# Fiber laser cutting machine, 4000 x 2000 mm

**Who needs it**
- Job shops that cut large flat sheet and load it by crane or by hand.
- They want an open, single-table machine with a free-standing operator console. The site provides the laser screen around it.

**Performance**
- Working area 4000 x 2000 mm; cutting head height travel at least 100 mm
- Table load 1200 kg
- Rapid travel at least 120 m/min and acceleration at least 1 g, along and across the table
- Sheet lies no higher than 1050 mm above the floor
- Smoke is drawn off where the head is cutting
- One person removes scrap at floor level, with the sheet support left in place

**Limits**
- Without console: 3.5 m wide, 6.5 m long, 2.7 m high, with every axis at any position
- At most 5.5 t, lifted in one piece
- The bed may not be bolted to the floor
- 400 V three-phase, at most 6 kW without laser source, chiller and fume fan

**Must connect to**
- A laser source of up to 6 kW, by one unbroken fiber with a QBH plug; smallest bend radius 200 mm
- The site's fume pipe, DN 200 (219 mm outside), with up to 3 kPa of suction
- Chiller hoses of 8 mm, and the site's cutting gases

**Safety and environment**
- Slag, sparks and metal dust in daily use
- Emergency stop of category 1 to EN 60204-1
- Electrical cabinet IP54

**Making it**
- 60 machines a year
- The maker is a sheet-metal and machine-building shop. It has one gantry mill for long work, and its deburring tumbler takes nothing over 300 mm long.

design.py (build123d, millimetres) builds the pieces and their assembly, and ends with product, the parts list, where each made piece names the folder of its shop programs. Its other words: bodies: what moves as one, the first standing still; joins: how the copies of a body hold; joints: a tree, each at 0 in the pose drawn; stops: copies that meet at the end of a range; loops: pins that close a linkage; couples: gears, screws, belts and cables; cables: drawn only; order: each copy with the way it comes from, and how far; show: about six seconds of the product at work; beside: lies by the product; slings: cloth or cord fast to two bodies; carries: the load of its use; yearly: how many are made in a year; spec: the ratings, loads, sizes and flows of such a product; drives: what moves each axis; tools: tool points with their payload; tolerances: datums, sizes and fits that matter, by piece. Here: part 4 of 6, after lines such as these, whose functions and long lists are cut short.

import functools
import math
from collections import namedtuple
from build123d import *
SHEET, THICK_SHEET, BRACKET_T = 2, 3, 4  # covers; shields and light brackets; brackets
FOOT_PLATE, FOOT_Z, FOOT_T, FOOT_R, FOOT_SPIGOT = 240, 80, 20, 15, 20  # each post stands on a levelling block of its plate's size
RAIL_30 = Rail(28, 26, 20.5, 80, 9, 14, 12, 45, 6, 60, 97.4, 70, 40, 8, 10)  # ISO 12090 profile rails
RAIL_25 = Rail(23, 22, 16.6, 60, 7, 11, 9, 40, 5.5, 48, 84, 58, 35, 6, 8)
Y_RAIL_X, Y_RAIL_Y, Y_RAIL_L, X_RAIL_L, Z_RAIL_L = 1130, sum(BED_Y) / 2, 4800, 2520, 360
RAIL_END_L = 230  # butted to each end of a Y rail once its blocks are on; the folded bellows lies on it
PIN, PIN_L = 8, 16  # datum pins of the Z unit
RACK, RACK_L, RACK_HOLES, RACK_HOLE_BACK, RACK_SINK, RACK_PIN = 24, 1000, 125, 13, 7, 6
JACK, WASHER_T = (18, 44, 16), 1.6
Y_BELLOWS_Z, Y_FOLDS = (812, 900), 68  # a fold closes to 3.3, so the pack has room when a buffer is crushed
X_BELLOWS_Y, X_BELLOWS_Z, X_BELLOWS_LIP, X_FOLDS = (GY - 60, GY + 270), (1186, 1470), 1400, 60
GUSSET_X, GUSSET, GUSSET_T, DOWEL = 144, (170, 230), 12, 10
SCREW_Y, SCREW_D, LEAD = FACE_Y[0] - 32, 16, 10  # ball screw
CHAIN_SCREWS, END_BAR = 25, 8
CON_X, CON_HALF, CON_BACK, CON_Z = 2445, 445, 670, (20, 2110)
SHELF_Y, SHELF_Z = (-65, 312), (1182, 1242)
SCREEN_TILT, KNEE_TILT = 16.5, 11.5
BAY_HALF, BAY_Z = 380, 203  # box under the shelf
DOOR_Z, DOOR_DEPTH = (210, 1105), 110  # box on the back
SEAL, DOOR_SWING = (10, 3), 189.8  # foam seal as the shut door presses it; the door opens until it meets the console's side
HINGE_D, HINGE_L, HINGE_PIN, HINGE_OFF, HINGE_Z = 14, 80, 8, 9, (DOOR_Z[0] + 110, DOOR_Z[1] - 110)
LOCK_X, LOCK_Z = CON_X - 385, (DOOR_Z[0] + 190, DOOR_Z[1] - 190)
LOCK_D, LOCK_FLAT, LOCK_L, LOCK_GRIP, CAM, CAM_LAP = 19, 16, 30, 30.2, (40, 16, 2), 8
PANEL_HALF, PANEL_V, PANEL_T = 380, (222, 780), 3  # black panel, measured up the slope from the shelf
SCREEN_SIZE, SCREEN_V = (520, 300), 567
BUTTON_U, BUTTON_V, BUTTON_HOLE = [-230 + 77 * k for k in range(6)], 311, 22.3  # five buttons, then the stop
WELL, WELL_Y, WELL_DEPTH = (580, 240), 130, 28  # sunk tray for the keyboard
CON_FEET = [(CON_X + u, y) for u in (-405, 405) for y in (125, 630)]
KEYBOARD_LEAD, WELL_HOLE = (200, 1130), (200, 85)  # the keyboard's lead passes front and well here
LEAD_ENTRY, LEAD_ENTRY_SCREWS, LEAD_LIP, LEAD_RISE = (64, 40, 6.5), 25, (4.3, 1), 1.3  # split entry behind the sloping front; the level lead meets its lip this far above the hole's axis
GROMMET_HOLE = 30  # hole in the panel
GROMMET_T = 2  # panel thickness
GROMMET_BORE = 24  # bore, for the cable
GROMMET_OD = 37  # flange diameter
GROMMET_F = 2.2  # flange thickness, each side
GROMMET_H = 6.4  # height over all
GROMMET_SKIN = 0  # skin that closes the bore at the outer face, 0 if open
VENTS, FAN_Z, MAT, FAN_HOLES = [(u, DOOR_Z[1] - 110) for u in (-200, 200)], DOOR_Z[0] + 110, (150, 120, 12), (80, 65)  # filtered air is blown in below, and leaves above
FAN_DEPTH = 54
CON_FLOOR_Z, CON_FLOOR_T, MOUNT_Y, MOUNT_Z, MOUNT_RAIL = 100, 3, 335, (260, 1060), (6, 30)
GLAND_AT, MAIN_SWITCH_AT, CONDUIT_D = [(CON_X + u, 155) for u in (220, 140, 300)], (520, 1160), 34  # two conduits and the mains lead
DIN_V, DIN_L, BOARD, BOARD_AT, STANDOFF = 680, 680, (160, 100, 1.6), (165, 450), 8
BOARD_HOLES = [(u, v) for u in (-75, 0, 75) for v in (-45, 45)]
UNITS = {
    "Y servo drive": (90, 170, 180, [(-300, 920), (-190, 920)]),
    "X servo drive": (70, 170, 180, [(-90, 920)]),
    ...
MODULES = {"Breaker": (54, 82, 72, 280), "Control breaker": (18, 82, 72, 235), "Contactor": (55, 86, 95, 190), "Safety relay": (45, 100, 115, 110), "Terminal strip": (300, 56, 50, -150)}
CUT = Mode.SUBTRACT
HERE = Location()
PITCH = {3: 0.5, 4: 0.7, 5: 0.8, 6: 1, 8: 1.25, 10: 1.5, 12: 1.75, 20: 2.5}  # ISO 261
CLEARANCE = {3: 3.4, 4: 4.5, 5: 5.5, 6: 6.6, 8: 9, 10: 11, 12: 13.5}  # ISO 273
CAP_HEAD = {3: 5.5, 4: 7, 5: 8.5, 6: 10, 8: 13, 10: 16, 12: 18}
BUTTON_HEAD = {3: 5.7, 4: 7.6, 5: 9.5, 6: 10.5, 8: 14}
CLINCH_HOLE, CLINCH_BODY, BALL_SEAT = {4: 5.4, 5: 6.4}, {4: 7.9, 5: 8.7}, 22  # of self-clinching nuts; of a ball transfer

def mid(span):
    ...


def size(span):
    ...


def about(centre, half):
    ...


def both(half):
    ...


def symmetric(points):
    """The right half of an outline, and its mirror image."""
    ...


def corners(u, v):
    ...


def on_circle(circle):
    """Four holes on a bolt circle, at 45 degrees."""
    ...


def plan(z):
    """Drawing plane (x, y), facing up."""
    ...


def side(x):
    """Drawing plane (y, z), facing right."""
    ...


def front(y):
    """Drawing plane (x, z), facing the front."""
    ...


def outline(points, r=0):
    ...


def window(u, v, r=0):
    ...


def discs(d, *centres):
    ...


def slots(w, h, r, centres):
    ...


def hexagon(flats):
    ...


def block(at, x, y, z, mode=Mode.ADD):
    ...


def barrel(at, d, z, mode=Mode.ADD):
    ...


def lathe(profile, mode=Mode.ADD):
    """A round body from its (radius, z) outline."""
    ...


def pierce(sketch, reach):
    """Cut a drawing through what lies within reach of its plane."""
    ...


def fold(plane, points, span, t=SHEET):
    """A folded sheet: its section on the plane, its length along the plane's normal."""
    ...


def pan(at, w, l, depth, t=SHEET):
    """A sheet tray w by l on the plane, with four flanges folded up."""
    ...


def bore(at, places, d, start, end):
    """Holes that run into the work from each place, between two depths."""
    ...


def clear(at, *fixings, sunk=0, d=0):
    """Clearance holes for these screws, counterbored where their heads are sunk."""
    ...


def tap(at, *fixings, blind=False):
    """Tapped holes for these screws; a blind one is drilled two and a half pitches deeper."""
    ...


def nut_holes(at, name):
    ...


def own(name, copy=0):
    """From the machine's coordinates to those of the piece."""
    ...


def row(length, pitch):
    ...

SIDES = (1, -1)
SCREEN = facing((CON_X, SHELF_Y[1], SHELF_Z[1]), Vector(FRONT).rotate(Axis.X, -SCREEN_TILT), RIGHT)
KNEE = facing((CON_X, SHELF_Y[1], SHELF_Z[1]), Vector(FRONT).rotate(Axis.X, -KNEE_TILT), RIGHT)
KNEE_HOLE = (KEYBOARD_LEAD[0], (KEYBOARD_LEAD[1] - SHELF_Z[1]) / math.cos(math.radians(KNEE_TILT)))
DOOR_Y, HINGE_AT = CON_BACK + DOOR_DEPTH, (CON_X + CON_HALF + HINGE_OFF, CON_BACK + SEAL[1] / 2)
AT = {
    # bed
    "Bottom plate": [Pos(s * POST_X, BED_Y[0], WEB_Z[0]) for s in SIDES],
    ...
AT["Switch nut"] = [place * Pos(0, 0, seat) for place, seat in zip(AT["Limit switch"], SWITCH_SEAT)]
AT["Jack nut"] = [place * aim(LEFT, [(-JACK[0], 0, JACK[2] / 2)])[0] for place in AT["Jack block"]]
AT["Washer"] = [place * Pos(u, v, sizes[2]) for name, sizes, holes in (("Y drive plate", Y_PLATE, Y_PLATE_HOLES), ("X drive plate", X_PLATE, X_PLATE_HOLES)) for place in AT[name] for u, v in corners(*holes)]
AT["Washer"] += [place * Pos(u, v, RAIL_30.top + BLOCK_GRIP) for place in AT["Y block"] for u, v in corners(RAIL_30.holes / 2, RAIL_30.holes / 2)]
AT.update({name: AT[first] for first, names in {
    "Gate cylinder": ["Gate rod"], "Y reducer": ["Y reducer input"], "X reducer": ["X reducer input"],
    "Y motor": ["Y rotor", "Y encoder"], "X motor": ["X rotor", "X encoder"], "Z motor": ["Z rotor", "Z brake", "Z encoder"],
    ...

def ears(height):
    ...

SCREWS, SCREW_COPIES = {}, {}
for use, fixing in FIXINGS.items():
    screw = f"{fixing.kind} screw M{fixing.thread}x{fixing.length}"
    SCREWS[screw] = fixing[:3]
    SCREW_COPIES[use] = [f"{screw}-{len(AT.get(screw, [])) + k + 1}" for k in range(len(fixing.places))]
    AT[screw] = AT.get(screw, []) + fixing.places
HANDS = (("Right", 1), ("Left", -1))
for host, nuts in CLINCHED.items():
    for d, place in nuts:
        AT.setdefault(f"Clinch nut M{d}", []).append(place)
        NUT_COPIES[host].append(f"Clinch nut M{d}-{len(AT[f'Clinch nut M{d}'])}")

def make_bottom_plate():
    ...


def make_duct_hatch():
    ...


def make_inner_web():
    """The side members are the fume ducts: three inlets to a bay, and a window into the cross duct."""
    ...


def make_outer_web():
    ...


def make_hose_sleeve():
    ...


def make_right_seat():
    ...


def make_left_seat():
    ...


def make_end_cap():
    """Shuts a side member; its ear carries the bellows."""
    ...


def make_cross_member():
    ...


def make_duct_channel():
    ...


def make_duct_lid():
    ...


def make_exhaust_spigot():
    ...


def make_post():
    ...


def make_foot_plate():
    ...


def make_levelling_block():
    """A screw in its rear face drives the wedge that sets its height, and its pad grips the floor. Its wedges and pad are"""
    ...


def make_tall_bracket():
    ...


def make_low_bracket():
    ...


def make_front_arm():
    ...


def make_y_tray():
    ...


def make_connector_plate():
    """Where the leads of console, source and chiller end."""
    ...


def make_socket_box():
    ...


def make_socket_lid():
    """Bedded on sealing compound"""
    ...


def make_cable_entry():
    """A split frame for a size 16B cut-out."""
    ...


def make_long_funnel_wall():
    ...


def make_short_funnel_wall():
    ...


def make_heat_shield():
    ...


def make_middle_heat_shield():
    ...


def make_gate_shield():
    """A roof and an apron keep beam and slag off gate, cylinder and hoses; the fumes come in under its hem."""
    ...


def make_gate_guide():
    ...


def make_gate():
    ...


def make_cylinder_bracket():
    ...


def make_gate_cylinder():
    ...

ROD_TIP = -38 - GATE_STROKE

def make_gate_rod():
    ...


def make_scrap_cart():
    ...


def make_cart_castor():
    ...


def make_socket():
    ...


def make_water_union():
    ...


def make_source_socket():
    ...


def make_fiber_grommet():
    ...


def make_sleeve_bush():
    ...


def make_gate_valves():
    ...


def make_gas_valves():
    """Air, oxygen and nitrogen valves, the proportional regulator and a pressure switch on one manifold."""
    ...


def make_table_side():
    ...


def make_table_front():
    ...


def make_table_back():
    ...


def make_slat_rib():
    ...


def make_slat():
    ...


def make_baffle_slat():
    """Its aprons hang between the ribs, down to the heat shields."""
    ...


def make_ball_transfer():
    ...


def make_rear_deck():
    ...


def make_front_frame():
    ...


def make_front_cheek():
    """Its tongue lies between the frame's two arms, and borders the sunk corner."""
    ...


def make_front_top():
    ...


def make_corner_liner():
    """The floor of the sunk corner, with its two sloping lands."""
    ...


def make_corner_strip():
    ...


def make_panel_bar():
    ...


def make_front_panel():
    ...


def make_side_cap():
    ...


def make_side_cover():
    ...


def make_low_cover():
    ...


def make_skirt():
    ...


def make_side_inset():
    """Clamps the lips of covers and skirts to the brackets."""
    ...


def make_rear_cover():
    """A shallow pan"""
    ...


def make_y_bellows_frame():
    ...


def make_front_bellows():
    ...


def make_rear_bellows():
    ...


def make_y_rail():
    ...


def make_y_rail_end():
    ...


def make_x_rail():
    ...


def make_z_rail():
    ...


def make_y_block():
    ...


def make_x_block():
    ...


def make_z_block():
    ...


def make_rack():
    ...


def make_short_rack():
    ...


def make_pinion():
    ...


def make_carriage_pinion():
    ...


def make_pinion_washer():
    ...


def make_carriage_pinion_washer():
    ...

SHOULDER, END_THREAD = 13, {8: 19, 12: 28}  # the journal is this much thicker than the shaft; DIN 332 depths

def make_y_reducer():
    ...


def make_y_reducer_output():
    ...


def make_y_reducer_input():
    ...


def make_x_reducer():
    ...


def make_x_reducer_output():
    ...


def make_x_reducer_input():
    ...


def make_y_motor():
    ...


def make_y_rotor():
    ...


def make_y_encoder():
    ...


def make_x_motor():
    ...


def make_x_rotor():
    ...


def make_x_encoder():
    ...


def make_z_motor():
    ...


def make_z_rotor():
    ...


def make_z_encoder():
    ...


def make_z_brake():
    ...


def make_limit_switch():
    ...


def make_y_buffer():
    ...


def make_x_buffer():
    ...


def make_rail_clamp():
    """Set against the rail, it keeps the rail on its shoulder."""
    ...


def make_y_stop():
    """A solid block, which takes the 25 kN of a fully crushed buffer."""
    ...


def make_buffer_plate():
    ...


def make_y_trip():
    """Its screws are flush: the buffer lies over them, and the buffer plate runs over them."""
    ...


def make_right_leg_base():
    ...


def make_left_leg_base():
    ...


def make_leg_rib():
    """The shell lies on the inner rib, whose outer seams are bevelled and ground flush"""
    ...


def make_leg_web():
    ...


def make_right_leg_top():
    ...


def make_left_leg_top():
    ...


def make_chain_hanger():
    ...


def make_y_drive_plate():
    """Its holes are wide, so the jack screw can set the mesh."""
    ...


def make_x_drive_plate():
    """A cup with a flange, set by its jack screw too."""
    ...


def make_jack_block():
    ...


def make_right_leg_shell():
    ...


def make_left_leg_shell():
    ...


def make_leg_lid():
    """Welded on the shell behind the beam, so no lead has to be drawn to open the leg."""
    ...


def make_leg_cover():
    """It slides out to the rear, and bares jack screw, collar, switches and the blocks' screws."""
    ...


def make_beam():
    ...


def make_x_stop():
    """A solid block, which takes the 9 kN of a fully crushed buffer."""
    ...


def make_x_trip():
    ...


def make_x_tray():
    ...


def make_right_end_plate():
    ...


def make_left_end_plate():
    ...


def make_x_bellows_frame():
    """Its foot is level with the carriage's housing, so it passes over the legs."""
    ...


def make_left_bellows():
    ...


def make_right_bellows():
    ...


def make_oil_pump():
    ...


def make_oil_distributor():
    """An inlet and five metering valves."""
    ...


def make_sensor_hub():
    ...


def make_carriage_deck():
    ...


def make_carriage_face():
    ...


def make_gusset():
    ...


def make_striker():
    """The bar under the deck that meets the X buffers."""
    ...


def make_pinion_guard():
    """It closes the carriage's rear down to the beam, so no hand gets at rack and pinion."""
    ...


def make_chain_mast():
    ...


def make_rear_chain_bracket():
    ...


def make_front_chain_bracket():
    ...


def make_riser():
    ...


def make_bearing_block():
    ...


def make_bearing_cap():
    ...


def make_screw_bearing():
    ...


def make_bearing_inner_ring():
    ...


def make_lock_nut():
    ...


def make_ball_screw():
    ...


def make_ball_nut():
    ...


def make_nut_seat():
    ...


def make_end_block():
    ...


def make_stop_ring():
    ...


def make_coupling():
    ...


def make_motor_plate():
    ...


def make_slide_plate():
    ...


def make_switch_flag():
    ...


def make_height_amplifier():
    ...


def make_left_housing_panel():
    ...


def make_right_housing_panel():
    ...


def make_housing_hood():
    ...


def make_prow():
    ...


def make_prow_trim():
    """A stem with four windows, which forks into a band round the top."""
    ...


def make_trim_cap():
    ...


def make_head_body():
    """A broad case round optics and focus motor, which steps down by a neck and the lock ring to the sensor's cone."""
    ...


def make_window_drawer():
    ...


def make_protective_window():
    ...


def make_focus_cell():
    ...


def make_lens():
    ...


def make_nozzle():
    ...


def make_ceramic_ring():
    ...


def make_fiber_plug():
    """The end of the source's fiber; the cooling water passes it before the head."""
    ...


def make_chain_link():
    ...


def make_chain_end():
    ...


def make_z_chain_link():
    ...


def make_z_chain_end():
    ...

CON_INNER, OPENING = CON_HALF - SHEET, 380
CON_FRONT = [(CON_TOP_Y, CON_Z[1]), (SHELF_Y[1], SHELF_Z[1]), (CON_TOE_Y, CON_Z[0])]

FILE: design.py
def knee_y(z):
    return SHELF_Y[1] - (SHELF_Z[1] - z) * math.tan(math.radians(KNEE_TILT))


def console_side(name, s):
    plane = own(name) * side(CON_X + s * CON_HALF)
    with BuildPart() as part:
        extrude(plane * outline([*CON_FRONT, (CON_BACK, CON_Z[0]), (CON_BACK, CON_Z[1])]), amount=-s * SHEET)
        if s > 0:
            pierce(plane * discs(BUTTON_HOLE, MAIN_SWITCH_AT), SHEET)
    return part.part


def make_console_left_side():
    return console_side("Console left side", -1)


def make_console_right_side():
    return console_side("Console right side", 1)


def make_console_front():
    at = own("Console front")
    with BuildPart() as part:
        fold(at * side(CON_X), [(CON_BACK, CON_Z[1]), *CON_FRONT], both(CON_INNER))
        pierce(at * SCREEN * slots(2 * PANEL_HALF - 48, size(PANEL_V) - 48, 8, [(0, mid(PANEL_V))]), SHEET)
        pierce(at * KNEE * discs(GROMMET_HOLE, KNEE_HOLE), SHEET)
        nut_holes(at, "Console front")
    return part.part


def make_console_back():
    """The edges of its opening are folded out, inside the door's seal"""
    at, inside, (sill, lintel) = own("Console back"), CON_BACK - SHEET, (DOOR_Z[0] + 14, DOOR_Z[1] - 14)
    with BuildPart() as part:
        extrude(at * front(CON_BACK) * window(about(CON_X, CON_INNER), (CON_Z[0], CON_Z[1] - SHEET)), amount=SHEET)
        pierce(at * front(CON_BACK) * window(about(CON_X, OPENING + 3), (sill - 6, lintel + 6)), SHEET)
        fold(at * side(CON_X), [(inside, lintel + 6), (inside, lintel), (CON_BACK + 35, lintel)], both(OPENING))
        fold(at * side(CON_X), [(CON_BACK + 35, sill), (inside, sill), (inside, sill - 6)], both(OPENING))
        pierce(at * front(CON_BACK) * discs(40.5, *GLAND_AT[:2]), SHEET)
        pierce(at * front(CON_BACK) * discs(32.5, *GLAND_AT[2:]), SHEET)
    return part.part


def make_console_floor():
    with BuildPart() as part:
        block(own("Console floor"), about(CON_X, CON_INNER), (knee_y(CON_FLOOR_Z + CON_FLOOR_T) + 2.1, CON_BACK - SHEET), (CON_FLOOR_Z, CON_FLOOR_Z + CON_FLOOR_T))
        pierce(own("Console floor") * plan(CON_FLOOR_Z) * discs(CLEARANCE[12], *CON_FEET), CON_FLOOR_T)
    return part.part


def make_console_bay():
    at, top = own("Console bay") * Pos(CON_X, 0, 0), SHELF_Z[1] - SHEET
    with BuildPart() as part:
        fold(at * plan(0), [(-BAY_HALF, SHELF_Y[1]), (-BAY_HALF, 0), (BAY_HALF, 0), (BAY_HALF, SHELF_Y[1])], (BAY_Z + 6, top))
        pierce(at * side(0) * outline([(knee_y(BAY_Z), BAY_Z), (SHELF_Y[1] + 1, BAY_Z), (SHELF_Y[1] + 1, SHELF_Z[1]), (SHELF_Y[1], SHELF_Z[1])]), BAY_HALF)
        fold(at * side(0), [(0, BAY_Z + 6), (0, BAY_Z), (knee_y(BAY_Z), BAY_Z)], both(BAY_HALF - 6))
    return part.part


def make_shelf():
    at, (low, top), back, lip = own("Shelf") * Pos(CON_X, 0, 0), SHELF_Z, SHELF_Y[1] - 1, BAY_HALF - 10
    with BuildPart() as part:
        fold(at * front(0), [(CON_HALF, low), (CON_HALF, top), (-CON_HALF, top), (-CON_HALF, low)], (-back, -SHELF_Y[0] - 6))
        fold(at * side(0), [(0, top), (SHELF_Y[0], top), (SHELF_Y[0], low)], both(CON_HALF - 6))
        pierce(at * side(0) * outline([(knee_y(low), low), (back + 1, low), (back + 1, top - 5), (knee_y(top - 5), top - 5)]), CON_HALF)
        pierce(at * plan(top) * slots(*WELL, 4, [(0, WELL_Y)]), SHEET)
        pierce(at * plan(top) * window(both(lip + 3), about(SHELF_Y[1], 12)), SHEET)
        fold(at * side(0), [(knee_y(top - 25), top - 25), (SHELF_Y[1], top), (SHELF_Y[1] - 12, top)], both(lip))  # it is welded to the front by this lip
    return part.part


def make_keyboard_well():
    with BuildPart() as part:
        pan(HERE, WELL[0] + 2 * SHEET, WELL[1] + 2 * SHEET, WELL_DEPTH)
        pierce(discs(GROMMET_HOLE, WELL_HOLE), SHEET)
    return part.part


def make_keyboard():
    with BuildPart() as part:
        extrude(slots(440, 140, 6, [(0, 0)]), amount=14)
        extrude(plan(14) * slots(410, 17, 2, [(0, v) for v in row(100, 20)]), amount=6)  # rows of keys
    return part.part


def make_console_door():
    """A pan whose flanges meet in the corners, where they are welded tight."""
    at, high, depth = own("Console door"), size(DOOR_Z) / 2, DOOR_DEPTH - SEAL[1]
    plane = at * front(DOOR_Y)
    with BuildSketch() as lock_hole:
        Circle(LOCK_D / 2 + 0.1)
        Rectangle(2 * LOCK_D, LOCK_FLAT + 0.2, mode=Mode.INTERSECT)
    with BuildPart() as part:
        pan(front(0), 2 * CON_HALF, 2 * high, depth)
        for s in SIDES:
            block(front(0), (s * CON_INNER, s * CON_HALF), both(high), (3 * SHEET, depth))
            block(front(0), both(CON_INNER - 0.5), (s * (high - SHEET), s * high), (3 * SHEET, depth))
        pierce(plane * slots(120, 6, 2.9, [(CON_X + u, z + v) for u, z in (*VENTS, (0, FAN_Z)) for v in row(96, 16)]), SHEET)
        for z in LOCK_Z:
            pierce(plane * Pos(LOCK_X, z) * lock_hole.sketch, SHEET)
        clear(at, "fan")
        nut_holes(at, "Console door")
    return part.part


def make_door_seal():
    half, high = CON_HALF, size(DOOR_Z) / 2 + 2
    with BuildPart() as part:
        extrude(window(both(half), both(high)), amount=SEAL[1])
        pierce(window(both(half - SEAL[0]), both(high - SEAL[0])), SEAL[1])
    return part.part


def hinge_half(s):
    """Half a barrel with its welding lug; -1 is the lower half, on the console."""
    barrel(HERE, HINGE_D, (0, s * HINGE_L / 2))
    block(HERE, (-HINGE_OFF, 0), (s * 2, s * 10), (s * 2, s * (HINGE_L / 2 - 2)))


def make_hinge_pin():
    with BuildPart() as part:
        hinge_half(-1)
        barrel(HERE, HINGE_PIN, (0, 28))
    return part.part


def make_hinge_sleeve():
    with BuildPart() as part:
        hinge_half(1)
        barrel(HERE, HINGE_PIN + 0.2, (0, 30), CUT)
    return part.part


def make_lock_barrel():
    with BuildPart() as part:
        barrel(HERE, LOCK_D, (-LOCK_L, 0))
        block(HERE, both(LOCK_D), both(LOCK_FLAT / 2), (-LOCK_L, 0), Mode.INTERSECT)
        barrel(HERE, 23, (0, 2.5))
        barrel(HERE, 13.1, (-LOCK_L, 2.5), CUT)
    return part.part


def make_lock_plug():
    with BuildPart() as part:
        barrel(HERE, 13, (-LOCK_GRIP, 2.5))
        block(HERE, both(1.15), both(3.9), (-14, 2.5), CUT)  # keyway
        extrude(plan(-LOCK_GRIP) * window((-CAM[1] / 2, CAM[0]), both(CAM[1] / 2), 3), amount=-CAM[2])
        extrude(plan(-LOCK_GRIP - CAM[2]) * hexagon(8), amount=-3.5)  # the cam's screw
    return part.part


def make_barrel_nut():
    with BuildPart() as part:
        extrude(plan(-SHEET) * hexagon(22), amount=-3)
        barrel(HERE, LOCK_D + 0.1, (-LOCK_L, 0), CUT)
    return part.part


def make_lock_keeper():
    """The cam turns into its slot, and holds the door on its seal."""
    catch = DOOR_DEPTH - LOCK_GRIP
    with BuildPart() as part:
        extrude(window((0, catch + 12), both(42)), amount=BRACKET_T)
        pierce(window((catch - 5, catch), both(30), 1), BRACKET_T)
    return part.part


def make_filter_mat():
    with BuildPart() as part:
        block(HERE, both(MAT[0] / 2), both(MAT[1] / 2), (0, MAT[2]))
    return part.part


def make_lead_grommet():
    with BuildPart() as grommet:
        with Locations((0, 0, GROMMET_F / 2), (0, 0, -GROMMET_T - GROMMET_F / 2)):
            Cylinder(GROMMET_OD / 2, GROMMET_F)
        fillet(grommet.edges(), 0.4 * GROMMET_F)
        with Locations((0, 0, -GROMMET_T / 2)):
            Cylinder(GROMMET_HOLE / 2, GROMMET_T)  # the groove that the panel sits in
        with Locations((0, 0, GROMMET_F - GROMMET_SKIN)):
            Cylinder(GROMMET_BORE / 2, GROMMET_H - GROMMET_SKIN, align=(Align.CENTER, Align.CENTER, Align.MAX), mode=Mode.SUBTRACT)
        rims = grommet.edges().filter_by(GeomType.CIRCLE).filter_by(lambda e: abs(e.radius - GROMMET_BORE / 2) < 0.01).sort_by(Axis.Z)
        fillet(rims[:1] if GROMMET_SKIN else rims, 0.2 * GROMMET_F)
    return grommet.part


def make_entry_plate():
    """It takes the lead entry's screws, so none of them pierces the cabinet's front."""
    with BuildPart() as part:
        extrude(slots(80, 52, 5, [(0, 0)]), amount=BRACKET_T)
        pierce(discs(GROMMET_HOLE, (0, 0)), BRACKET_T)
        tap(own("Entry plate"), "lead entry")
    return part.part


def make_lead_entry():
    """Its halves close round the keyboard's lead once the plug is through the hole."""
    width, height, depth = LEAD_ENTRY
    with BuildPart() as part:
        extrude(slots(width, height, 5, [(0, 0)]), amount=depth)
        barrel(HERE, LEAD_LIP[0], (0, depth), CUT)
        barrel(HERE, 20, (LEAD_LIP[1], depth), CUT)
        pierce(discs(CLEARANCE[4], *[(u, 0) for u in both(LEAD_ENTRY_SCREWS)]), depth)
    return part.part


def make_console_foot():
    """Its lug is set over an M10 stud in the floor, so the console cannot tip; a spanner reaches that nut and the hexagon under the cabinet's edge"""
    with BuildPart() as part:
        lathe([(0, 0), (25, 0), (25, 4), (11, 9), (0, 9)])
        extrude(window((0, 75), both(14), 10), amount=4)
        pierce(discs(CLEARANCE[10], (62, 0)), 4)
        extrude(plan(9) * hexagon(14), amount=8)
        barrel(HERE, 12, (17, 117))
    return part.part


def make_earth_lug():
    with BuildPart() as part:
        barrel(HERE, 10, (0, 1))
        block(HERE, (0, 10), both(3), (0, 1))
        barrel(Pos(0, 0, 3.5) * Rot(0, 90, 0), 6, (9, 20))
        barrel(HERE, 5.3, (0, 1), CUT)
    return part.part


def make_mounting_rail():
    with BuildPart() as part:
        block(HERE, both(CON_INNER), (-MOUNT_RAIL[0], 0), both(MOUNT_RAIL[1] / 2))
        tap(own("Mounting rail", 1), "mounting plate", "console earth")
    return part.part


def make_mounting_plate():
    at = own("Mounting plate")
    with BuildPart() as part:
        extrude(slots(2 * OPENING - 20, size(MOUNT_Z), 5, [(0, 0)]), amount=SHEET)
        clear(at, "mounting plate")
        nut_holes(at, "Mounting plate")
        bore(at, AT["Standoff"], 4.2, -SHEET, 0)
    return part.part


def make_screen_panel():
    at = own("Screen panel")
    with BuildPart() as part:
        extrude(slots(2 * PANEL_HALF, size(PANEL_V), 4, [(0, 0)]), amount=PANEL_T)
        pierce(at * SCREEN * slots(*SCREEN_SIZE, 3, [(0, SCREEN_V)]), PANEL_T)
        pierce(at * SCREEN * discs(BUTTON_HOLE, *[(u, BUTTON_V) for u in BUTTON_U]), PANEL_T)  # IEC 60947-5-1, 22 mm
        clear(at, "screen panel", "monitor")
    return part.part


MONITOR_HOLES, MONITOR_DEPTH = corners(SCREEN_SIZE[0] / 2 + 14, SCREEN_SIZE[1] / 2 - 20), 45


def make_monitor():
    with BuildPart() as part:
        extrude(slots(SCREEN_SIZE[0] + 50, SCREEN_SIZE[1] + 30, 5, [(0, 0)]), amount=-MONITOR_DEPTH)
        extrude(slots(SCREEN_SIZE[0] - 2, SCREEN_SIZE[1] - 2, 3, [(0, 0)]), amount=PANEL_T - 1)
        pierce(discs(5, *MONITOR_HOLES), 8)
    return part.part


def make_push_button():
    with BuildPart() as part:
        lathe([(0, -18), (11, -18), (11, 0), (14.75, 0), (14.75, 9), (13.5, 11), (11.5, 11), (11.5, 12.5), (0, 13)])
    return part.part


def make_stop_button():
    with BuildPart() as part:
        lathe([(0, -18), (11, -18), (11, 0), (14.75, 0), (14.75, 11), (10, 11), (10, 26), (20, 28), (20, 34), (14, 38), (0, 39)])
    return part.part


def contact_block(wall, width, depth):
    """The ring nut behind a panel, with the contacts that it carries."""
    with BuildPart() as part:
        barrel(HERE, 29, (-wall - 8, -wall))
        extrude(plan(-wall - 8) * slots(width, 1.3 * width, 3, [(0, 0)]), amount=wall + 8 - depth)
        barrel(HERE, 22, (-20, 0), CUT)
    return part.part


def make_button_contacts():
    return contact_block(PANEL_T, 30, 52)


def make_stop_contacts():
    return contact_block(PANEL_T, 32, 60)


def make_main_contacts():
    return contact_block(SHEET, 52, 75)


def make_main_switch():
    with BuildPart() as part:
        barrel(HERE, 22, (-18, 0))
        extrude(slots(64, 64, 6, [(0, 0)]), amount=6)
        barrel(HERE, 52, (6, 16))
        extrude(plan(16) * slots(14, 56, 5, [(0, 0)]), amount=18)
    return part.part


def gland(d, flats, through):
    with BuildPart() as part:
        barrel(HERE, d, (-11, 0))
        extrude(hexagon(flats), amount=22)
        barrel(HERE, d, (22, 32))
        barrel(HERE, through, (-11, 32), CUT)
    return part.part


def make_cable_gland():
    return gland(32, 36, 20)


def make_conduit_gland():
    return gland(40, 46, CONDUIT_D)


def gland_nut(d, flats):
    with BuildPart() as part:
        extrude(plan(-SHEET) * hexagon(flats), amount=-7)
        barrel(HERE, d, (-11, 0), CUT)
    return part.part


def make_gland_nut():
    return gland_nut(32, 41)


def make_conduit_nut():
    return gland_nut(40, 50)


def make_cabinet_fan():
    """It draws through the mat in its tray."""
    tray = MAT[2] + 4
    with BuildPart() as part:
        extrude(slots(MAT[0] + 22, MAT[1] + 22, 6, [(0, 0)]), amount=tray)
        extrude(slots(120, 120, 6, [(0, 0)]), amount=FAN_DEPTH)
        block(HERE, both(MAT[0] / 2), both(MAT[1] / 2), (0, MAT[2]), CUT)
        barrel(HERE, 114, (0, FAN_DEPTH), CUT)
        barrel(HERE, 48, (tray + 2, FAN_DEPTH))
        with Locations(Pos(0, 0, FAN_DEPTH - 3)), PolarLocations(40, 4):
            Box(38, 5, 6)
        with Locations(Pos(0, 0, tray + 17)), PolarLocations(39, 7):
            Box(32, 26, 1.5, rotation=(40, 0, 0))
        pierce(discs(4, *corners(*FAN_HOLES)), tray)
    return part.part


def make_din_rail():
    with BuildPart() as part:
        extrude(side(0) * outline(symmetric([(13.5, 0), (13.5, 6.5), (17.5, 6.5), (17.5, 7.5), (12.5, 7.5), (12.5, 1)])), amount=DIN_L / 2, both=True)  # IEC 60715, 35 x 7.5
        clear(own("DIN rail"), "DIN rail")
    return part.part


def make_relay_board():
    with BuildPart() as part:
        extrude(window(both(BOARD[0] / 2), both(BOARD[1] / 2)), amount=BOARD[2])
        pierce(discs(3.2, *BOARD_HOLES), BOARD[2])
    return part.part


def make_standoff():
    with BuildPart() as part:
        barrel(HERE, 4.2, (0, STANDOFF))
        barrel(HERE, 3, (0, STANDOFF), CUT)
    return part.part


def cabinet_unit(name):
    """A case on two ears, with a row of terminals along its lower front edge."""
    w, h, depth, _ = UNITS[name]
    with BuildPart() as part:
        extrude(slots(w, h + 28, 3, [(0, 0)]), amount=4)
        block(HERE, both(w / 2), both(h / 2), (4, depth - 10))
        block(HERE, both(w / 2 - 6), (-h / 2, 24 - h / 2), (depth - 10, depth))
        pierce(discs(CLEARANCE[4], *ears(h)), 4)
    return part.part


def din_module(name):
    w, h, depth, _ = MODULES[name]
    with BuildPart() as part:
        block(HERE, both(w / 2), both(h / 2), (4, depth - 16))
        block(HERE, both(w / 2), both(h / 2 - 18), (depth - 16, depth))
        block(HERE, both(w / 2), both(17.5), (4, 7.5), CUT)  # it clips on the rail here
    return part.part


def make_y_servo_drive():
    return cabinet_unit("Y servo drive")


def make_x_servo_drive():
    return cabinet_unit("X servo drive")


def make_z_servo_drive():
    return cabinet_unit("Z servo drive")


def make_line_filter():
    return cabinet_unit("Line filter")


def make_braking_resistor():
    return cabinet_unit("Braking resistor")


def make_power_supply():
    return cabinet_unit("Power supply")


def make_height_controller():
    return cabinet_unit("Height controller")


def make_computer():
    return cabinet_unit("Computer")


def make_breaker():
    return din_module("Breaker")


def make_control_breaker():
    return din_module("Control breaker")


def make_contactor():
    return din_module("Contactor")


def make_safety_relay():
    return din_module("Safety relay")


def make_terminal_strip():
    return din_module("Terminal strip")


# ================================================================ standard fasteners
def make_screw(kind, d, length):
    with BuildPart() as part:
        shank = [(0, -length), (d / 2 - 0.5, -length), (d / 2, 0.5 - length)]
        if kind == "Cap":
            head, top = [(d / 2, 0), (CAP_HEAD[d] / 2, 0), (CAP_HEAD[d] / 2, d)], d
        elif kind == "Countersunk":
            head, top = [(d / 2, -0.62 * d), (1.12 * d, 0)], 0
        elif kind == "Set":
            head, top = [(d / 2, 0)], 0
        else:
            head, top = [(d / 2, 0), (BUTTON_HEAD[d] / 2, 0), (BUTTON_HEAD[d] / 2, 0.1 * d), (0.55 * d, 0.55 * d)], 0.55 * d
        lathe([*shank, *head, (0, top)])
        extrude(plan(top) * hexagon(d / 2 if kind == "Set" else 0.62 * d), amount=-0.4 * d, mode=CUT)
    return part.part


def nut(d, flats, height):
    with BuildPart() as part:
        extrude(hexagon(flats), amount=height)
        barrel(HERE, d, (0, height), CUT)
    return part.part


def make_switch_nut():
    return nut(12, 18, 6)


def make_console_foot_nut():
    return nut(12, 18, 6)


def make_weld_nut():
    return nut(12, 19, 10)


def make_nose_nut():
    return nut(16, 24, 8)


def make_jack_nut():
    return nut(8, 13, 4)


def make_rod_nut():
    return nut(6, 10, 3)


def make_washer():
    with BuildPart() as part:
        barrel(HERE, 16, (0, WASHER_T))
        barrel(HERE, 8.4, (0, WASHER_T), CUT)
    return part.part


def clinch_nut(d):
    with BuildPart() as part:
        barrel(HERE, CLINCH_BODY[d], (0, 2))
        barrel(HERE, CLINCH_HOLE[d], (-0.9, 0))
        barrel(HERE, d, (-0.9, 2), CUT)
    return part.part


def make_clinch_nut_m4():
    return clinch_nut(4)


def make_clinch_nut_m5():
    return clinch_nut(5)


def dowel(d, length):
    with BuildPart() as part:
        barrel(HERE, d, (0, length))
        chamfer(part.edges().filter_by(GeomType.CIRCLE), 0.8)
    return part.part


def make_rack_pin():
    return dowel(RACK_PIN, 32)


def make_datum_pin():
    return dowel(PIN, PIN_L)


def make_beam_dowel():
    return dowel(10, 30)


def make_carriage_dowel():
    return dowel(DOWEL, 28)


def placed(name, piece):
    return [place * piece for place in AT[name]]


if __name__ == "__main__":
    assembly = Compound(children=[
        *placed("Bottom plate", make_bottom_plate()),  # Bottom plate
        *placed("Inner web", make_inner_web()),  # Inner web
        *placed("Outer web", make_outer_web()),  # Outer web
        *placed("Right seat", make_right_seat()),  # Right seat
        *placed("Left seat", make_left_seat()),  # Left seat
        *placed("End cap", make_end_cap()),  # End cap
        *placed("Cross member", make_cross_member()),  # Cross member
        *placed("Duct channel", make_duct_channel()),  # Duct channel
        *placed("Duct lid", make_duct_lid()),  # Duct lid
        *placed("Exhaust spigot", make_exhaust_spigot()),  # Exhaust spigot
        *placed("Post", make_post()),  # Post
        *placed("Foot plate", make_foot_plate()),  # Foot plate
        *placed("Levelling block", make_levelling_block()),  # Levelling block
        *placed("Duct hatch", make_duct_hatch()),  # Duct hatch
        *placed("Tall bracket", make_tall_bracket()),  # Tall bracket
        *placed("Low bracket", make_low_bracket()),  # Low bracket
        *placed("Front arm", make_front_arm()),  # Front arm
        *placed("Y tray", make_y_tray()),  # Y tray
        *placed("Connector plate", make_connector_plate()),  # Connector plate
        *placed("Socket box", make_socket_box()),  # Socket box
        *placed("Socket lid", make_socket_lid()),  # Socket lid
        *placed("Cable entry", make_cable_entry()),  # Cable entry
        *placed("Long funnel wall", make_long_funnel_wall()),  # Long funnel wall
        *placed("Short funnel wall", make_short_funnel_wall()),  # Short funnel wall
        *placed("Heat shield", make_heat_shield()),  # Heat shield
        *placed("Middle heat shield", make_middle_heat_shield()),  # Middle heat shield
        *placed("Gate shield", make_gate_shield()),  # Gate shield
        *placed("Gate guide", make_gate_guide()),  # Gate guide
        *placed("Gate", make_gate()),  # Gate
        *placed("Cylinder bracket", make_cylinder_bracket()),  # Cylinder bracket
        *placed("Gate cylinder", make_gate_cylinder()),  # Gate cylinder
        *placed("Rod nut", make_rod_nut()),  # Rod nut
        *placed("Nose nut", make_nose_nut()),  # Nose nut
        *placed("Scrap cart", make_scrap_cart()),  # Scrap cart
        *placed("Cart castor", make_cart_castor()),  # Cart castor
        *placed("Socket", make_socket()),  # Socket
        *placed("Water union", make_water_union()),  # Water union
        *placed("Fiber grommet", make_fiber_grommet()),  # Fiber grommet
        *placed("Source socket", make_source_socket()),  # Source socket
        *placed("Hose sleeve", make_hose_sleeve()),  # Hose sleeve
        *placed("Sleeve bush", make_sleeve_bush()),  # Sleeve bush
        *placed("Gate valves", make_gate_valves()),  # Gate valves
        *placed("Gas valves", make_gas_valves()),  # Gas valves
        *placed("Table side", make_table_side()),  # Table side
        *placed("Table front", make_table_front()),  # Table front
        *placed("Table back", make_table_back()),  # Table back
        *placed("Slat rib", make_slat_rib()),  # Slat rib
        *placed("Slat", make_slat()),  # Slat
        *placed("Baffle slat", make_baffle_slat()),  # Baffle slat
        *placed("Ball transfer", make_ball_transfer()),  # Ball transfer
        *placed("Rear deck", make_rear_deck()),  # Rear deck
        *placed("Front frame", make_front_frame()),  # Front frame
        *placed("Front cheek", make_front_cheek()),  # Front cheek
        *placed("Front top", make_front_top()),  # Front top
        *placed("Corner liner", make_corner_liner()),  # Corner liner
        *placed("Corner strip", make_corner_strip()),  # Corner strip
        *placed("Panel bar", make_panel_bar()),  # Panel bar
        *placed("Front panel", make_front_panel()),  # Front panel
        *placed("Side cap", make_side_cap()),  # Side cap
        *placed("Side cover", make_side_cover()),  # Side cover
        *placed("Low cover", make_low_cover()),  # Low cover
        *placed("Skirt", make_skirt()),  # Skirt
        *placed("Side inset", make_side_inset()),  # Side inset
        *placed("Rear cover", make_rear_cover()),  # Rear cover
        *placed("Y bellows frame", make_y_bellows_frame()),  # Y bellows frame
        *placed("Front bellows", make_front_bellows()),  # Front bellows
        *placed("Rear bellows", make_rear_bellows()),  # Rear bellows
        *placed("Y rail", make_y_rail()),  # Y rail
        *placed("Y rail end", make_y_rail_end()),  # Y rail end
        *placed("Y block", make_y_block()),  # Y block
        *placed("Rail clamp", make_rail_clamp()),  # Rail clamp
        *placed("Rack", make_rack()),  # Rack
        *placed("Short rack", make_short_rack()),  # Short rack
        *placed("Rack pin", make_rack_pin()),  # Rack pin
        *placed("Datum pin", make_datum_pin()),  # Datum pin
        *placed("Pinion", make_pinion()),  # Pinion
        *placed("Pinion washer", make_pinion_washer()),  # Pinion washer
        *placed("Y stop", make_y_stop()),  # Y stop
        *placed("Y buffer", make_y_buffer()),  # Y buffer
        *placed("Buffer plate", make_buffer_plate()),  # Buffer plate
        *placed("Y trip", make_y_trip()),  # Y trip
        *placed("Right leg base", make_right_leg_base()),  # Right leg base
        *placed("Left leg base", make_left_leg_base()),  # Left leg base
        *placed("Leg rib", make_leg_rib()),  # Leg rib
        *placed("Leg web", make_leg_web()),  # Leg web
        *placed("Right leg top", make_right_leg_top()),  # Right leg top
        *placed("Left leg top", make_left_leg_top()),  # Left leg top
        *placed("Chain hanger", make_chain_hanger()),  # Chain hanger
        *placed("Y drive plate", make_y_drive_plate()),  # Y drive plate
        *placed("Jack block", make_jack_block()),  # Jack block
        *placed("Y reducer", make_y_reducer()),  # Y reducer
        *placed("Y reducer output", make_y_reducer_output()),  # Y reducer output
        *placed("Y motor", make_y_motor()),  # Y motor
        *placed("Right leg shell", make_right_leg_shell()),  # Right leg shell
        *placed("Left leg shell", make_left_leg_shell()),  # Left leg shell
        *placed("Leg lid", make_leg_lid()),  # Leg lid
        *placed("Leg cover", make_leg_cover()),  # Leg cover
        *placed("Limit switch", make_limit_switch()),  # Limit switch
        *placed("Beam", make_beam()),  # Beam
        *placed("Beam dowel", make_beam_dowel()),  # Beam dowel
        *placed("X rail", make_x_rail()),  # X rail
        *placed("X block", make_x_block()),  # X block
        *placed("X stop", make_x_stop()),  # X stop
        *placed("X buffer", make_x_buffer()),  # X buffer
        *placed("X trip", make_x_trip()),  # X trip
        *placed("X tray", make_x_tray()),  # X tray
        *placed("Right end plate", make_right_end_plate()),  # Right end plate
        *placed("Left end plate", make_left_end_plate()),  # Left end plate
        *placed("X bellows frame", make_x_bellows_frame()),  # X bellows frame
        *placed("Left bellows", make_left_bellows()),  # Left bellows
        *placed("Right bellows", make_right_bellows()),  # Right bellows
        *placed("Oil pump", make_oil_pump()),  # Oil pump
        *placed("Oil distributor", make_oil_distributor()),  # Oil distributor
        *placed("Sensor hub", make_sensor_hub()),  # Sensor hub
        *placed("Carriage deck", make_carriage_deck()),  # Carriage deck
        *placed("Carriage face", make_carriage_face()),  # Carriage face
        *placed("Carriage dowel", make_carriage_dowel()),  # Carriage dowel
        *placed("Gusset", make_gusset()),  # Gusset
        *placed("Striker", make_striker()),  # Striker
        *placed("X drive plate", make_x_drive_plate()),  # X drive plate
        *placed("X reducer", make_x_reducer()),  # X reducer
        *placed("X reducer output", make_x_reducer_output()),  # X reducer output
        *placed("Carriage pinion", make_carriage_pinion()),  # Carriage pinion
        *placed("Carriage pinion washer", make_carriage_pinion_washer()),  # Carriage pinion washer
        *placed("X motor", make_x_motor()),  # X motor
        *placed("Pinion guard", make_pinion_guard()),  # Pinion guard
        *placed("Chain mast", make_chain_mast()),  # Chain mast
        *placed("Rear chain bracket", make_rear_chain_bracket()),  # Rear chain bracket
        *placed("Left housing panel", make_left_housing_panel()),  # Left housing panel
        *placed("Right housing panel", make_right_housing_panel()),  # Right housing panel
        *placed("Housing hood", make_housing_hood()),  # Housing hood
        *placed("Prow", make_prow()),  # Prow
        *placed("Prow trim", make_prow_trim()),  # Prow trim
        *placed("Trim cap", make_trim_cap()),  # Trim cap
        *placed("Riser", make_riser()),  # Riser
        *placed("Z rail", make_z_rail()),  # Z rail
        *placed("Z block", make_z_block()),  # Z block
        *placed("Bearing block", make_bearing_block()),  # Bearing block
        *placed("Bearing cap", make_bearing_cap()),  # Bearing cap
        *placed("Screw bearing", make_screw_bearing()),  # Screw bearing
        *placed("Lock nut", make_lock_nut()),  # Lock nut
        *placed("Ball screw", make_ball_screw()),  # Ball screw
        *placed("Ball nut", make_ball_nut()),  # Ball nut
        *placed("Nut seat", make_nut_seat()),  # Nut seat
        *placed("End block", make_end_block()),  # End block
        *placed("Stop ring", make_stop_ring()),  # Stop ring
        *placed("Coupling", make_coupling()),  # Coupling
        *placed("Motor plate", make_motor_plate()),  # Motor plate
        *placed("Z motor", make_z_motor()),  # Z motor
        *placed("Slide plate", make_slide_plate()),  # Slide plate
        *placed("Switch flag", make_switch_flag()),  # Switch flag
        *placed("Front chain bracket", make_front_chain_bracket()),  # Front chain bracket
        *placed("Height amplifier", make_height_amplifier()),  # Height amplifier
        *placed("Head body", make_head_body()),  # Head body
        *placed("Window drawer", make_window_drawer()),  # Window drawer
        *placed("Focus cell", make_focus_cell()),  # Focus cell
        *placed("Lens", make_lens()),  # Lens
        *placed("Chain end", make_chain_end()),  # Chain end
        *placed("Chain link", make_chain_link()),  # Chain link
        *placed("Z chain end", make_z_chain_end()),  # Z chain end
        *placed("Z chain link", make_z_chain_link()),  # Z chain link
        *placed("Console left side", make_console_left_side()),  # Console left side
        *placed("Console right side", make_console_right_side()),  # Console right side
        *placed("Console front", make_console_front()),  # Console front
        *placed("Console back", make_console_back()),  # Console back
        *placed("Console floor", make_console_floor()),  # Console floor
        *placed("Console bay", make_console_bay()),  # Console bay
        *placed("Shelf", make_shelf()),  # Shelf
        *placed("Keyboard well", make_keyboard_well()),  # Keyboard well
        *placed("Keyboard", make_keyboard()),  # Keyboard
        *placed("Console door", make_console_door()),  # Console door
        *placed("Door seal", make_door_seal()),  # Door seal
        *placed("Hinge pin", make_hinge_pin()),  # Hinge pin
        *placed("Hinge sleeve", make_hinge_sleeve()),  # Hinge sleeve
        *placed("Lock barrel", make_lock_barrel()),  # Lock barrel
        *placed("Lock plug", make_lock_plug()),  # Lock plug
        *placed("Barrel nut", make_barrel_nut()),  # Barrel nut
        *placed("Lock keeper", make_lock_keeper()),  # Lock keeper
        *placed("Console foot", make_console_foot()),  # Console foot
        *placed("Weld nut", make_weld_nut()),  # Weld nut
        *placed("Console foot nut", make_console_foot_nut()),  # Console foot nut
        *placed("Entry plate", make_entry_plate()),  # Entry plate
        *placed("Lead entry", make_lead_entry()),  # Lead entry
        *placed("Lead grommet", make_lead_grommet()),  # Lead grommet
        *placed("Filter mat", make_filter_mat()),  # Filter mat
        *placed("Earth lug", make_earth_lug()),  # Earth lug
        *placed("Mounting rail", make_mounting_rail()),  # Mounting rail
        *placed("Mounting plate", make_mounting_plate()),  # Mounting plate
        *placed("Screen panel", make_screen_panel()),  # Screen panel
        *placed("Monitor", make_monitor()),  # Monitor
        *placed("Push button", make_push_button()),  # Push button
        *placed("Stop button", make_stop_button()),  # Stop button
        *placed("Main switch", make_main_switch()),  # Main switch
        *placed("Cable gland", make_cable_gland()),  # Cable gland
        *placed("Conduit gland", make_conduit_gland()),  # Conduit gland
        *placed("Cabinet fan", make_cabinet_fan()),  # Cabinet fan
        *placed("DIN rail", make_din_rail()),  # DIN rail
        *placed("Relay board", make_relay_board()),  # Relay board
        *placed("Standoff", make_standoff()),  # Standoff
        *placed("Y servo drive", make_y_servo_drive()),  # Y servo drive
        *placed("X servo drive", make_x_servo_drive()),  # X servo drive
        *placed("Z servo drive", make_z_servo_drive()),  # Z servo drive
        *placed("Line filter", make_line_filter()),  # Line filter
        *placed("Braking resistor", make_braking_resistor()),  # Braking resistor
        *placed("Power supply", make_power_supply()),  # Power supply
        *placed("Height controller", make_height_controller()),  # Height controller
        *placed("Computer", make_computer()),  # Computer
        *placed("Breaker", make_breaker()),  # Breaker
        *placed("Control breaker", make_control_breaker()),  # Control breaker

        *placed("Contactor", make_contactor()),  # Contactor
        *placed("Safety relay", make_safety_relay()),  # Safety relay
        *placed("Terminal strip", make_terminal_strip()),  # Terminal strip
        *placed("Switch nut", make_switch_nut()),  # Switch nut
        *placed("Jack nut", make_jack_nut()),  # Jack nut
        *placed("Washer", make_washer()),  # Washer
        *placed("Gate rod", make_gate_rod()),  # Gate rod
        *placed("Y reducer input", make_y_reducer_input()),  # Y reducer input
        *placed("X reducer input", make_x_reducer_input()),  # X reducer input
        *placed("Y rotor", make_y_rotor()),  # Y rotor
        *placed("Y encoder", make_y_encoder()),  # Y encoder
        *placed("X rotor", make_x_rotor()),  # X rotor
        *placed("X encoder", make_x_encoder()),  # X encoder
        *placed("Z rotor", make_z_rotor()),  # Z rotor
        *placed("Z brake", make_z_brake()),  # Z brake
        *placed("Z encoder", make_z_encoder()),  # Z encoder
        *placed("Bearing inner ring", make_bearing_inner_ring()),  # Bearing inner ring
        *placed("Nozzle", make_nozzle()),  # Nozzle
        *placed("Ceramic ring", make_ceramic_ring()),  # Ceramic ring
        *placed("Fiber plug", make_fiber_plug()),  # Fiber plug
        *placed("Protective window", make_protective_window()),  # Protective window
        *placed("Button contacts", make_button_contacts()),  # Button contacts
        *placed("Stop contacts", make_stop_contacts()),  # Stop contacts
        *placed("Main contacts", make_main_contacts()),  # Main contacts
        *placed("Gland nut", make_gland_nut()),  # Gland nut
        *placed("Conduit nut", make_conduit_nut()),  # Conduit nut
        *placed("Cap screw M8x30", make_screw("Cap", 8, 30)),  # Cap screw M8x30
        *placed("Cap screw M6x30", make_screw("Cap", 6, 30)),  # Cap screw M6x30
        *placed("Button screw M6x16", make_screw("Button", 6, 16)),  # Button screw M6x16
        *placed("Countersunk screw M6x20", make_screw("Countersunk", 6, 20)),  # Countersunk screw M6x20
        *placed("Countersunk screw M12x90", make_screw("Countersunk", 12, 90)),  # Countersunk screw M12x90
        *placed("Cap screw M12x20", make_screw("Cap", 12, 20)),  # Cap screw M12x20
        *placed("Button screw M4x8", make_screw("Button", 4, 8)),  # Button screw M4x8
        *placed("Black screw M4x10", make_screw("Black", 4, 10)),  # Black screw M4x10
        *placed("Button screw M4x6", make_screw("Button", 4, 6)),  # Button screw M4x6
        *placed("Button screw M5x10", make_screw("Button", 5, 10)),  # Button screw M5x10
        *placed("Countersunk screw M5x12", make_screw("Countersunk", 5, 12)),  # Countersunk screw M5x12
        *placed("Cap screw M4x10", make_screw("Cap", 4, 10)),  # Cap screw M4x10
        *placed("Cap screw M5x12", make_screw("Cap", 5, 12)),  # Cap screw M5x12
        *placed("Button screw M6x10", make_screw("Button", 6, 10)),  # Button screw M6x10
        *placed("Button screw M6x12", make_screw("Button", 6, 12)),  # Button screw M6x12
        *placed("Cap screw M8x20", make_screw("Cap", 8, 20)),  # Cap screw M8x20
        *placed("Cap screw M8x25", make_screw("Cap", 8, 25)),  # Cap screw M8x25
        *placed("Cap screw M5x25", make_screw("Cap", 5, 25)),  # Cap screw M5x25
        *placed("Set screw M8x25", make_screw("Set", 8, 25)),  # Set screw M8x25
        *placed("Button screw M5x8", make_screw("Button", 5, 8)),  # Button screw M5x8
        *placed("Cap screw M12x40", make_screw("Cap", 12, 40)),  # Cap screw M12x40
        *placed("Cap screw M12x35", make_screw("Cap", 12, 35)),  # Cap screw M12x35
        *placed("Cap screw M6x25", make_screw("Cap", 6, 25)),  # Cap screw M6x25
        *placed("Button screw M5x12", make_screw("Button", 5, 12)),  # Button screw M5x12
        *placed("Cap screw M6x20", make_screw("Cap", 6, 20)),  # Cap screw M6x20
        *placed("Cap screw M6x16", make_screw("Cap", 6, 16)),  # Cap screw M6x16
        *placed("Cap screw M6x130", make_screw("Cap", 6, 130)),  # Cap screw M6x130
        *placed("Cap screw M4x16", make_screw("Cap", 4, 16)),  # Cap screw M4x16
        *placed("Cap screw M4x55", make_screw("Cap", 4, 55)),  # Cap screw M4x55
        *placed("Cap screw M5x20", make_screw("Cap", 5, 20)),  # Cap screw M5x20
        *placed("Cap screw M4x20", make_screw("Cap", 4, 20)),  # Cap screw M4x20
        *placed("Cap screw M12x30", make_screw("Cap", 12, 30)),  # Cap screw M12x30
        *placed("Countersunk screw M8x25", make_screw("Countersunk", 8, 25)),  # Countersunk screw M8x25
        *placed("Cap screw M3x10", make_screw("Cap", 3, 10)),  # Cap screw M3x10
        *placed("Cap screw M6x10", make_screw("Cap", 6, 10)),  # Cap screw M6x10
        *placed("Button screw M3x6", make_screw("Button", 3, 6)),  # Button screw M3x6
        *placed("Black screw M5x8", make_screw("Black", 5, 8)),  # Black screw M5x8
        *placed("Button screw M4x10", make_screw("Button", 4, 10)),  # Button screw M4x10
        *placed("Button screw M5x6", make_screw("Button", 5, 6)),  # Button screw M5x6
        *placed("Clinch nut M5", make_clinch_nut_m5()),  # Clinch nut M5
        *placed("Clinch nut M4", make_clinch_nut_m4()),  # Clinch nut M4
    ])


# ================================================================ pieces
def copies(name, *which):
    return [f"{name}-{k}" for k in which or range(1, len(AT[name]) + 1)]


def every(*names):
    return [copy for name in names for copy in copies(name)]


def screws(*uses):
    return [copy for use in uses for copy in SCREW_COPIES[use]]


def xyz(vector):
    return [round(value, 3) + 0.0 for value in Vector(vector)]


def made(material, finish, *names):
    return {name: {"folder": name.lower().replace(" ", "_"), "material": material, "finish": finish} for name in names}


def bought(what, material, finish, grams, *threads):
    return {"bought": what, "material": material, "finish": finish, "grams": grams, **({"threads": list(threads)} if threads else {})}


def thread(d, start, end, male=False, pitch=None):
    return {"male": male, "d": d, "pitch": pitch or PITCH[d], "from": xyz(start), "to": xyz(end)}


def tapped(d, points, start, end):
    return [thread(d, (u, v, start), (u, v, end)) for u, v in points]


def rail_pieces(axis, number, rail, length, kg_a_metre, block_grams):
    return {
        f"{axis} rail": bought(f"profile rail size {number} x {length}", "steel", "steel", round(kg_a_metre * length)),
        f"{axis} block": bought(f"profile rail block size {number}, preloaded", "steel", "steel", block_grams, *tapped(rail.thread, corners(rail.holes / 2, rail.holes / 2), rail.top, rail.top - rail.deep)),
    }


def reducer_pieces(axis, reducer, grams):
    what, servo = f"planetary reducer {reducer.d}, {reducer.ratio}:1, 5 arcmin, shaft {reducer.shaft} x {reducer.shaft_l}", reducer.servo
    holes = tapped(reducer.screw, on_circle(reducer.circle), 0, 16) + tapped(servo.screw, on_circle(servo.circle), reducer.height, reducer.height - 16)
    return {
        f"{axis} reducer": bought(what, "aluminium", "aluminium", grams[0], *holes),
        f"{axis} reducer output": bought(what, "steel", "steel", grams[1], *tapped(reducer.end_screw, [(0, 0)], -reducer.reach, END_THREAD[reducer.end_screw] - reducer.reach)),
        f"{axis} reducer input": bought(what, "steel", "steel", grams[2], thread(5, (19.5, 0.75, reducer.height - 17), (19.5, 18, reducer.height - 17))),
    }


def servo_pieces(axis, what, grams):
    parts = ("motor", "rotor", "encoder", "brake")
    return {f"{axis} {part}": bought(what, "steel", "steel" if part == "rotor" else BLACK, mass) for part, mass in zip(parts, grams)}


def link_threads(link):
    return [t for s in SIDES for t in tapped(6, [(link.pitch / 2, v) for v in both(CHAIN_SCREWS)], s * link.height / 2, s * (link.height / 2 - END_BAR))]


WHITE, GREY, BLACK, PLASTIC = "#e9e9e4 paint", "#77797a paint", "#141414 paint", "black plastic"
PLATE, COVER_SHEET, ALLOY = "mild steel S235", "steel DC01", "aluminium 6061-T6"
BED = ["Bottom plate", "Inner web", "Outer web", "Right seat", "Left seat", "End cap", "Cross member", "Duct channel", "Duct lid", "Exhaust spigot", "Post", "Foot plate", "Tall bracket", "Low bracket", "Front arm", "Connector plate", "Socket box", "Gate guide", "Hose sleeve"]
LEG_BASES, LEG_TOPS = [f"{hand} leg base" for hand, _ in HANDS], [f"{hand} leg top" for hand, _ in HANDS]
CUTTING_HEAD = "fiber laser cutting head for up to 6 kW with QBH socket and focus motor 24 V"
GATE_CYLINDER = "air cylinder ISO 6432 16 x 70, double-acting"
BALL_SCREW = f"ball screw {SCREW_D} x {LEAD}"
HINGE, CAM_LOCK = f"weld-on hinge {HINGE_D} x {HINGE_L} with lugs, 60 kg a pair", "cam lock 19 x 30, cam 40, 2 keys, keyed alike"
BUTTON_THREAD, RING_NUT = thread(22, (0, 0, 0), (0, 0, -18), True, 1.5), thread(22, (0, 0, -PANEL_T), (0, 0, -20), pitch=1.5)
PIECES = {
    **made(PLATE, GREY, *BED, "Duct hatch", "Socket lid", *LEG_BASES, *LEG_TOPS, "Leg rib", "Leg web", "Chain hanger"),
    **made(PLATE, "#b4b5b3 paint", "Table side", "Table front", "Table back", "Slat rib"),
    **made(PLATE, "blackened steel", "Slat", "Baffle slat", "Heat shield", "Middle heat shield", "Gate shield"),  # bare, with their mill scale
    **made(PLATE, "zinc steel", "Gate", "Cylinder bracket", "Rail clamp", "Y stop", "Y trip", "X trip", "Buffer plate", "Pinion washer", "Carriage pinion washer"),
    **made(PLATE, "zinc steel", "Pinion guard", "Chain mast", "Rear chain bracket", "Front chain bracket", "Switch flag"),
    **made(PLATE, WHITE, "Console floor", "Mounting rail", "Lock keeper", "Panel bar", "Entry plate"),
    **made(COVER_SHEET, GREY, "Y tray", "Long funnel wall", "Short funnel wall", "Scrap cart"),
    **made(COVER_SHEET, "#b4b5b3 paint", "Rear deck"),
    **made(COVER_SHEET, WHITE, "Front frame", "Front cheek", "Front top", "Corner liner", "Side cover", "Low cover", "Skirt", "Rear cover", "Right leg shell", "Left leg shell", "Leg lid", "Leg cover", "Right end plate", "Left end plate"),
    **made(COVER_SHEET, WHITE, "Console left side", "Console right side", "Console front", "Console back", "Console bay", "Shelf", "Keyboard well", "Console door"),
    **made(COVER_SHEET, BLACK, "Corner strip", "Side inset", "Prow trim", "Trim cap", "Screen panel"),
    **made(COVER_SHEET, "#363636 paint", "Front panel"),
    **made("galvanised steel DX51D", "zinc steel", "Mounting plate"),
    **made("aluminium 5052-H32", BLACK, "Y bellows frame", "X bellows frame"),
    **made("aluminium 5052-H32", WHITE, "X tray", "Left housing panel", "Right housing panel", "Housing hood", "Prow"),
    **made("aluminium 6063-T6", "aluminium", "Beam"),
    **made(ALLOY, "aluminium", "Y drive plate", "X drive plate", "Jack block", "Carriage deck", "Gusset", "X stop", "Striker", "Riser", "Bearing block", "Bearing cap", "Nut seat", "End block", "Motor plate"),
    **made(ALLOY, "black anodised aluminium", "Carriage face", "Slide plate"),
    **made("FR4", "green plastic", "Relay board"),
    "Levelling block": bought(f"wedge levelling mount {FOOT_PLATE} x {FOOT_PLATE} x {FOOT_Z}, 60 kN, with spigot and non-slip pad", "cast iron", GREY, 20000),
    "Switch nut": {"bought": "ISO4035 M12x1"},
    "Beam dowel": {"bought": "ISO2338 10x30"},
    "Carriage dowel": {"bought": "ISO2338 10x28"},
    "Console foot nut": {"bought": "ISO4035 M12"},
    "Nose nut": {"bought": "ISO4035 M16x1.5"},
    "Jack nut": {"bought": "ISO4035 M8"},
    "Rod nut": {"bought": "ISO4035 M6"},
    "Washer": {"bought": "ISO7089 M8"},
    "Rack pin": {"bought": "ISO2338 6x32"},
    "Datum pin": {"bought": f"ISO2338 {PIN}x{PIN_L}"},
    **{f"Clinch nut M{d}": {"bought": f"CLINCH M{d}"} for d in CLINCH_HOLE},
    "Weld nut": bought("weld nut DIN 929 M12", "steel", "steel", 14, thread(12, (0, 0, 0), (0, 0, 10))),
    "Earth lug": bought("toothed ring terminal M5, 6 mm2", "copper", "steel", 3),
    "Standoff": {"bought": "STANDOFF M3x8"},
    "Side cap": bought("snap-in hole plug 105", "PA6", PLASTIC, 45),
    "Gate cylinder": bought(GATE_CYLINDER, "stainless steel", "steel", 110, thread(16, (0, 0, 0), (0, 0, -17), True, 1.5)),
    "Gate rod": bought(GATE_CYLINDER, "stainless steel", "steel", 30, thread(6, (0, 0, ROD_TIP), (0, 0, ROD_TIP + 16), True)),
    "Cart castor": bought("weld-on fixed castor 50, iron wheel", "steel", "zinc steel", 350),
    "Console foot": bought("levelling foot M12 x 100 with anchor lug, 5 kN", "steel", "zinc steel", 230, thread(12, (0, 0, 17), (0, 0, 117), True)),
    "Filter mat": bought("filter mat G3, 150 x 120", "foam", "white plastic", 6),
    "Door seal": bought("self-adhesive EPDM foam seal 10 x 5", "foam", "black rubber", 30),
    "Hinge pin": bought(HINGE, "steel", WHITE, 70),
    "Hinge sleeve": bought(HINGE, "steel", WHITE, 50),
    "Lock barrel": bought(CAM_LOCK, "zinc", "chrome", 29, thread(LOCK_D, (0, 0, 0), (0, 0, -LOCK_L), True, 1)),
    "Lock plug": bought(CAM_LOCK, "zinc", "zinc steel", 34),
    "Barrel nut": bought(CAM_LOCK, "steel", "zinc steel", 3, thread(LOCK_D, (0, 0, -SHEET), (0, 0, -SHEET - 3), pitch=1)),
    "Lead entry": bought("split cable entry for one 4 mm lead, 64 x 40, with gasket, IP65", "PA6", PLASTIC, 18),
    "Lead grommet": {**bought("rubber grommet for a 30 mm hole, 30 x 24, 2 mm panel", "rubber", "black rubber", 4.22), "flexible": True},
    "Source socket": bought("circular panel socket M16, 12 poles, 24 V", "brass", "nickel", 25, thread(16, (0, 0, 0), (0, 0, -12), True, 1.5)),
    "Socket": bought("heavy-duty EMC connector size 16B with hood, modular, 690 V 40 A", "aluminium", GREY, 520),  # the second has screened signal modules
    "Cable entry": bought("split cable entry gland frame size 16B with rubber grommets, IP65", "PA6", PLASTIC, 90),
    "Water union": bought("bulkhead push-in union 8", "brass", "nickel", 35, thread(16, (0, 0, 0), (0, 0, -12), True, 1.5)),
    "Fiber grommet": bought("split grommet for a 40 hole", "rubber", "black rubber", 10),
    "Sleeve bush": bought("push-in cable grommet for a 26 bore", "rubber", "black rubber", 4),
    "Gate valves": bought("valve manifold, four 5/2 valves 24 V 2 W, on the sensor bus", "aluminium", "aluminium", 420),
    "Gas valves": bought("cutting gas manifold, three valves 24 V 8 W with check valves, proportional regulator 0-10 V, pressure switch, 25 bar, and a 6 bar air tap", "brass", "brass", 3600),
    "Ball transfer": bought("press-in ball transfer 15", "steel", "steel", 40),
    "Front bellows": bought(f"flame-resistant bellows 300 x 88, {Y_FOLDS} folds, front", "fabric", "black fabric", 1900),
    "Rear bellows": bought(f"flame-resistant bellows 300 x 88, {Y_FOLDS} folds, rear", "fabric", "black fabric", 1900),
    "Left bellows": bought(f"flame-resistant bellows 330 x 284, {X_FOLDS} folds, left", "fabric", "black fabric", 1400),
    "Right bellows": bought(f"flame-resistant bellows 330 x 284, {X_FOLDS} folds, right", "fabric", "black fabric", 1400),
    **rail_pieces("Y", 30, RAIL_30, Y_RAIL_L, 4.47, 880),
    "Y rail end": bought(f"profile rail size 30 x {RAIL_END_L}", "steel", "steel", 1030),
    **rail_pieces("X", 25, RAIL_25, X_RAIL_L, 3.21, 510),
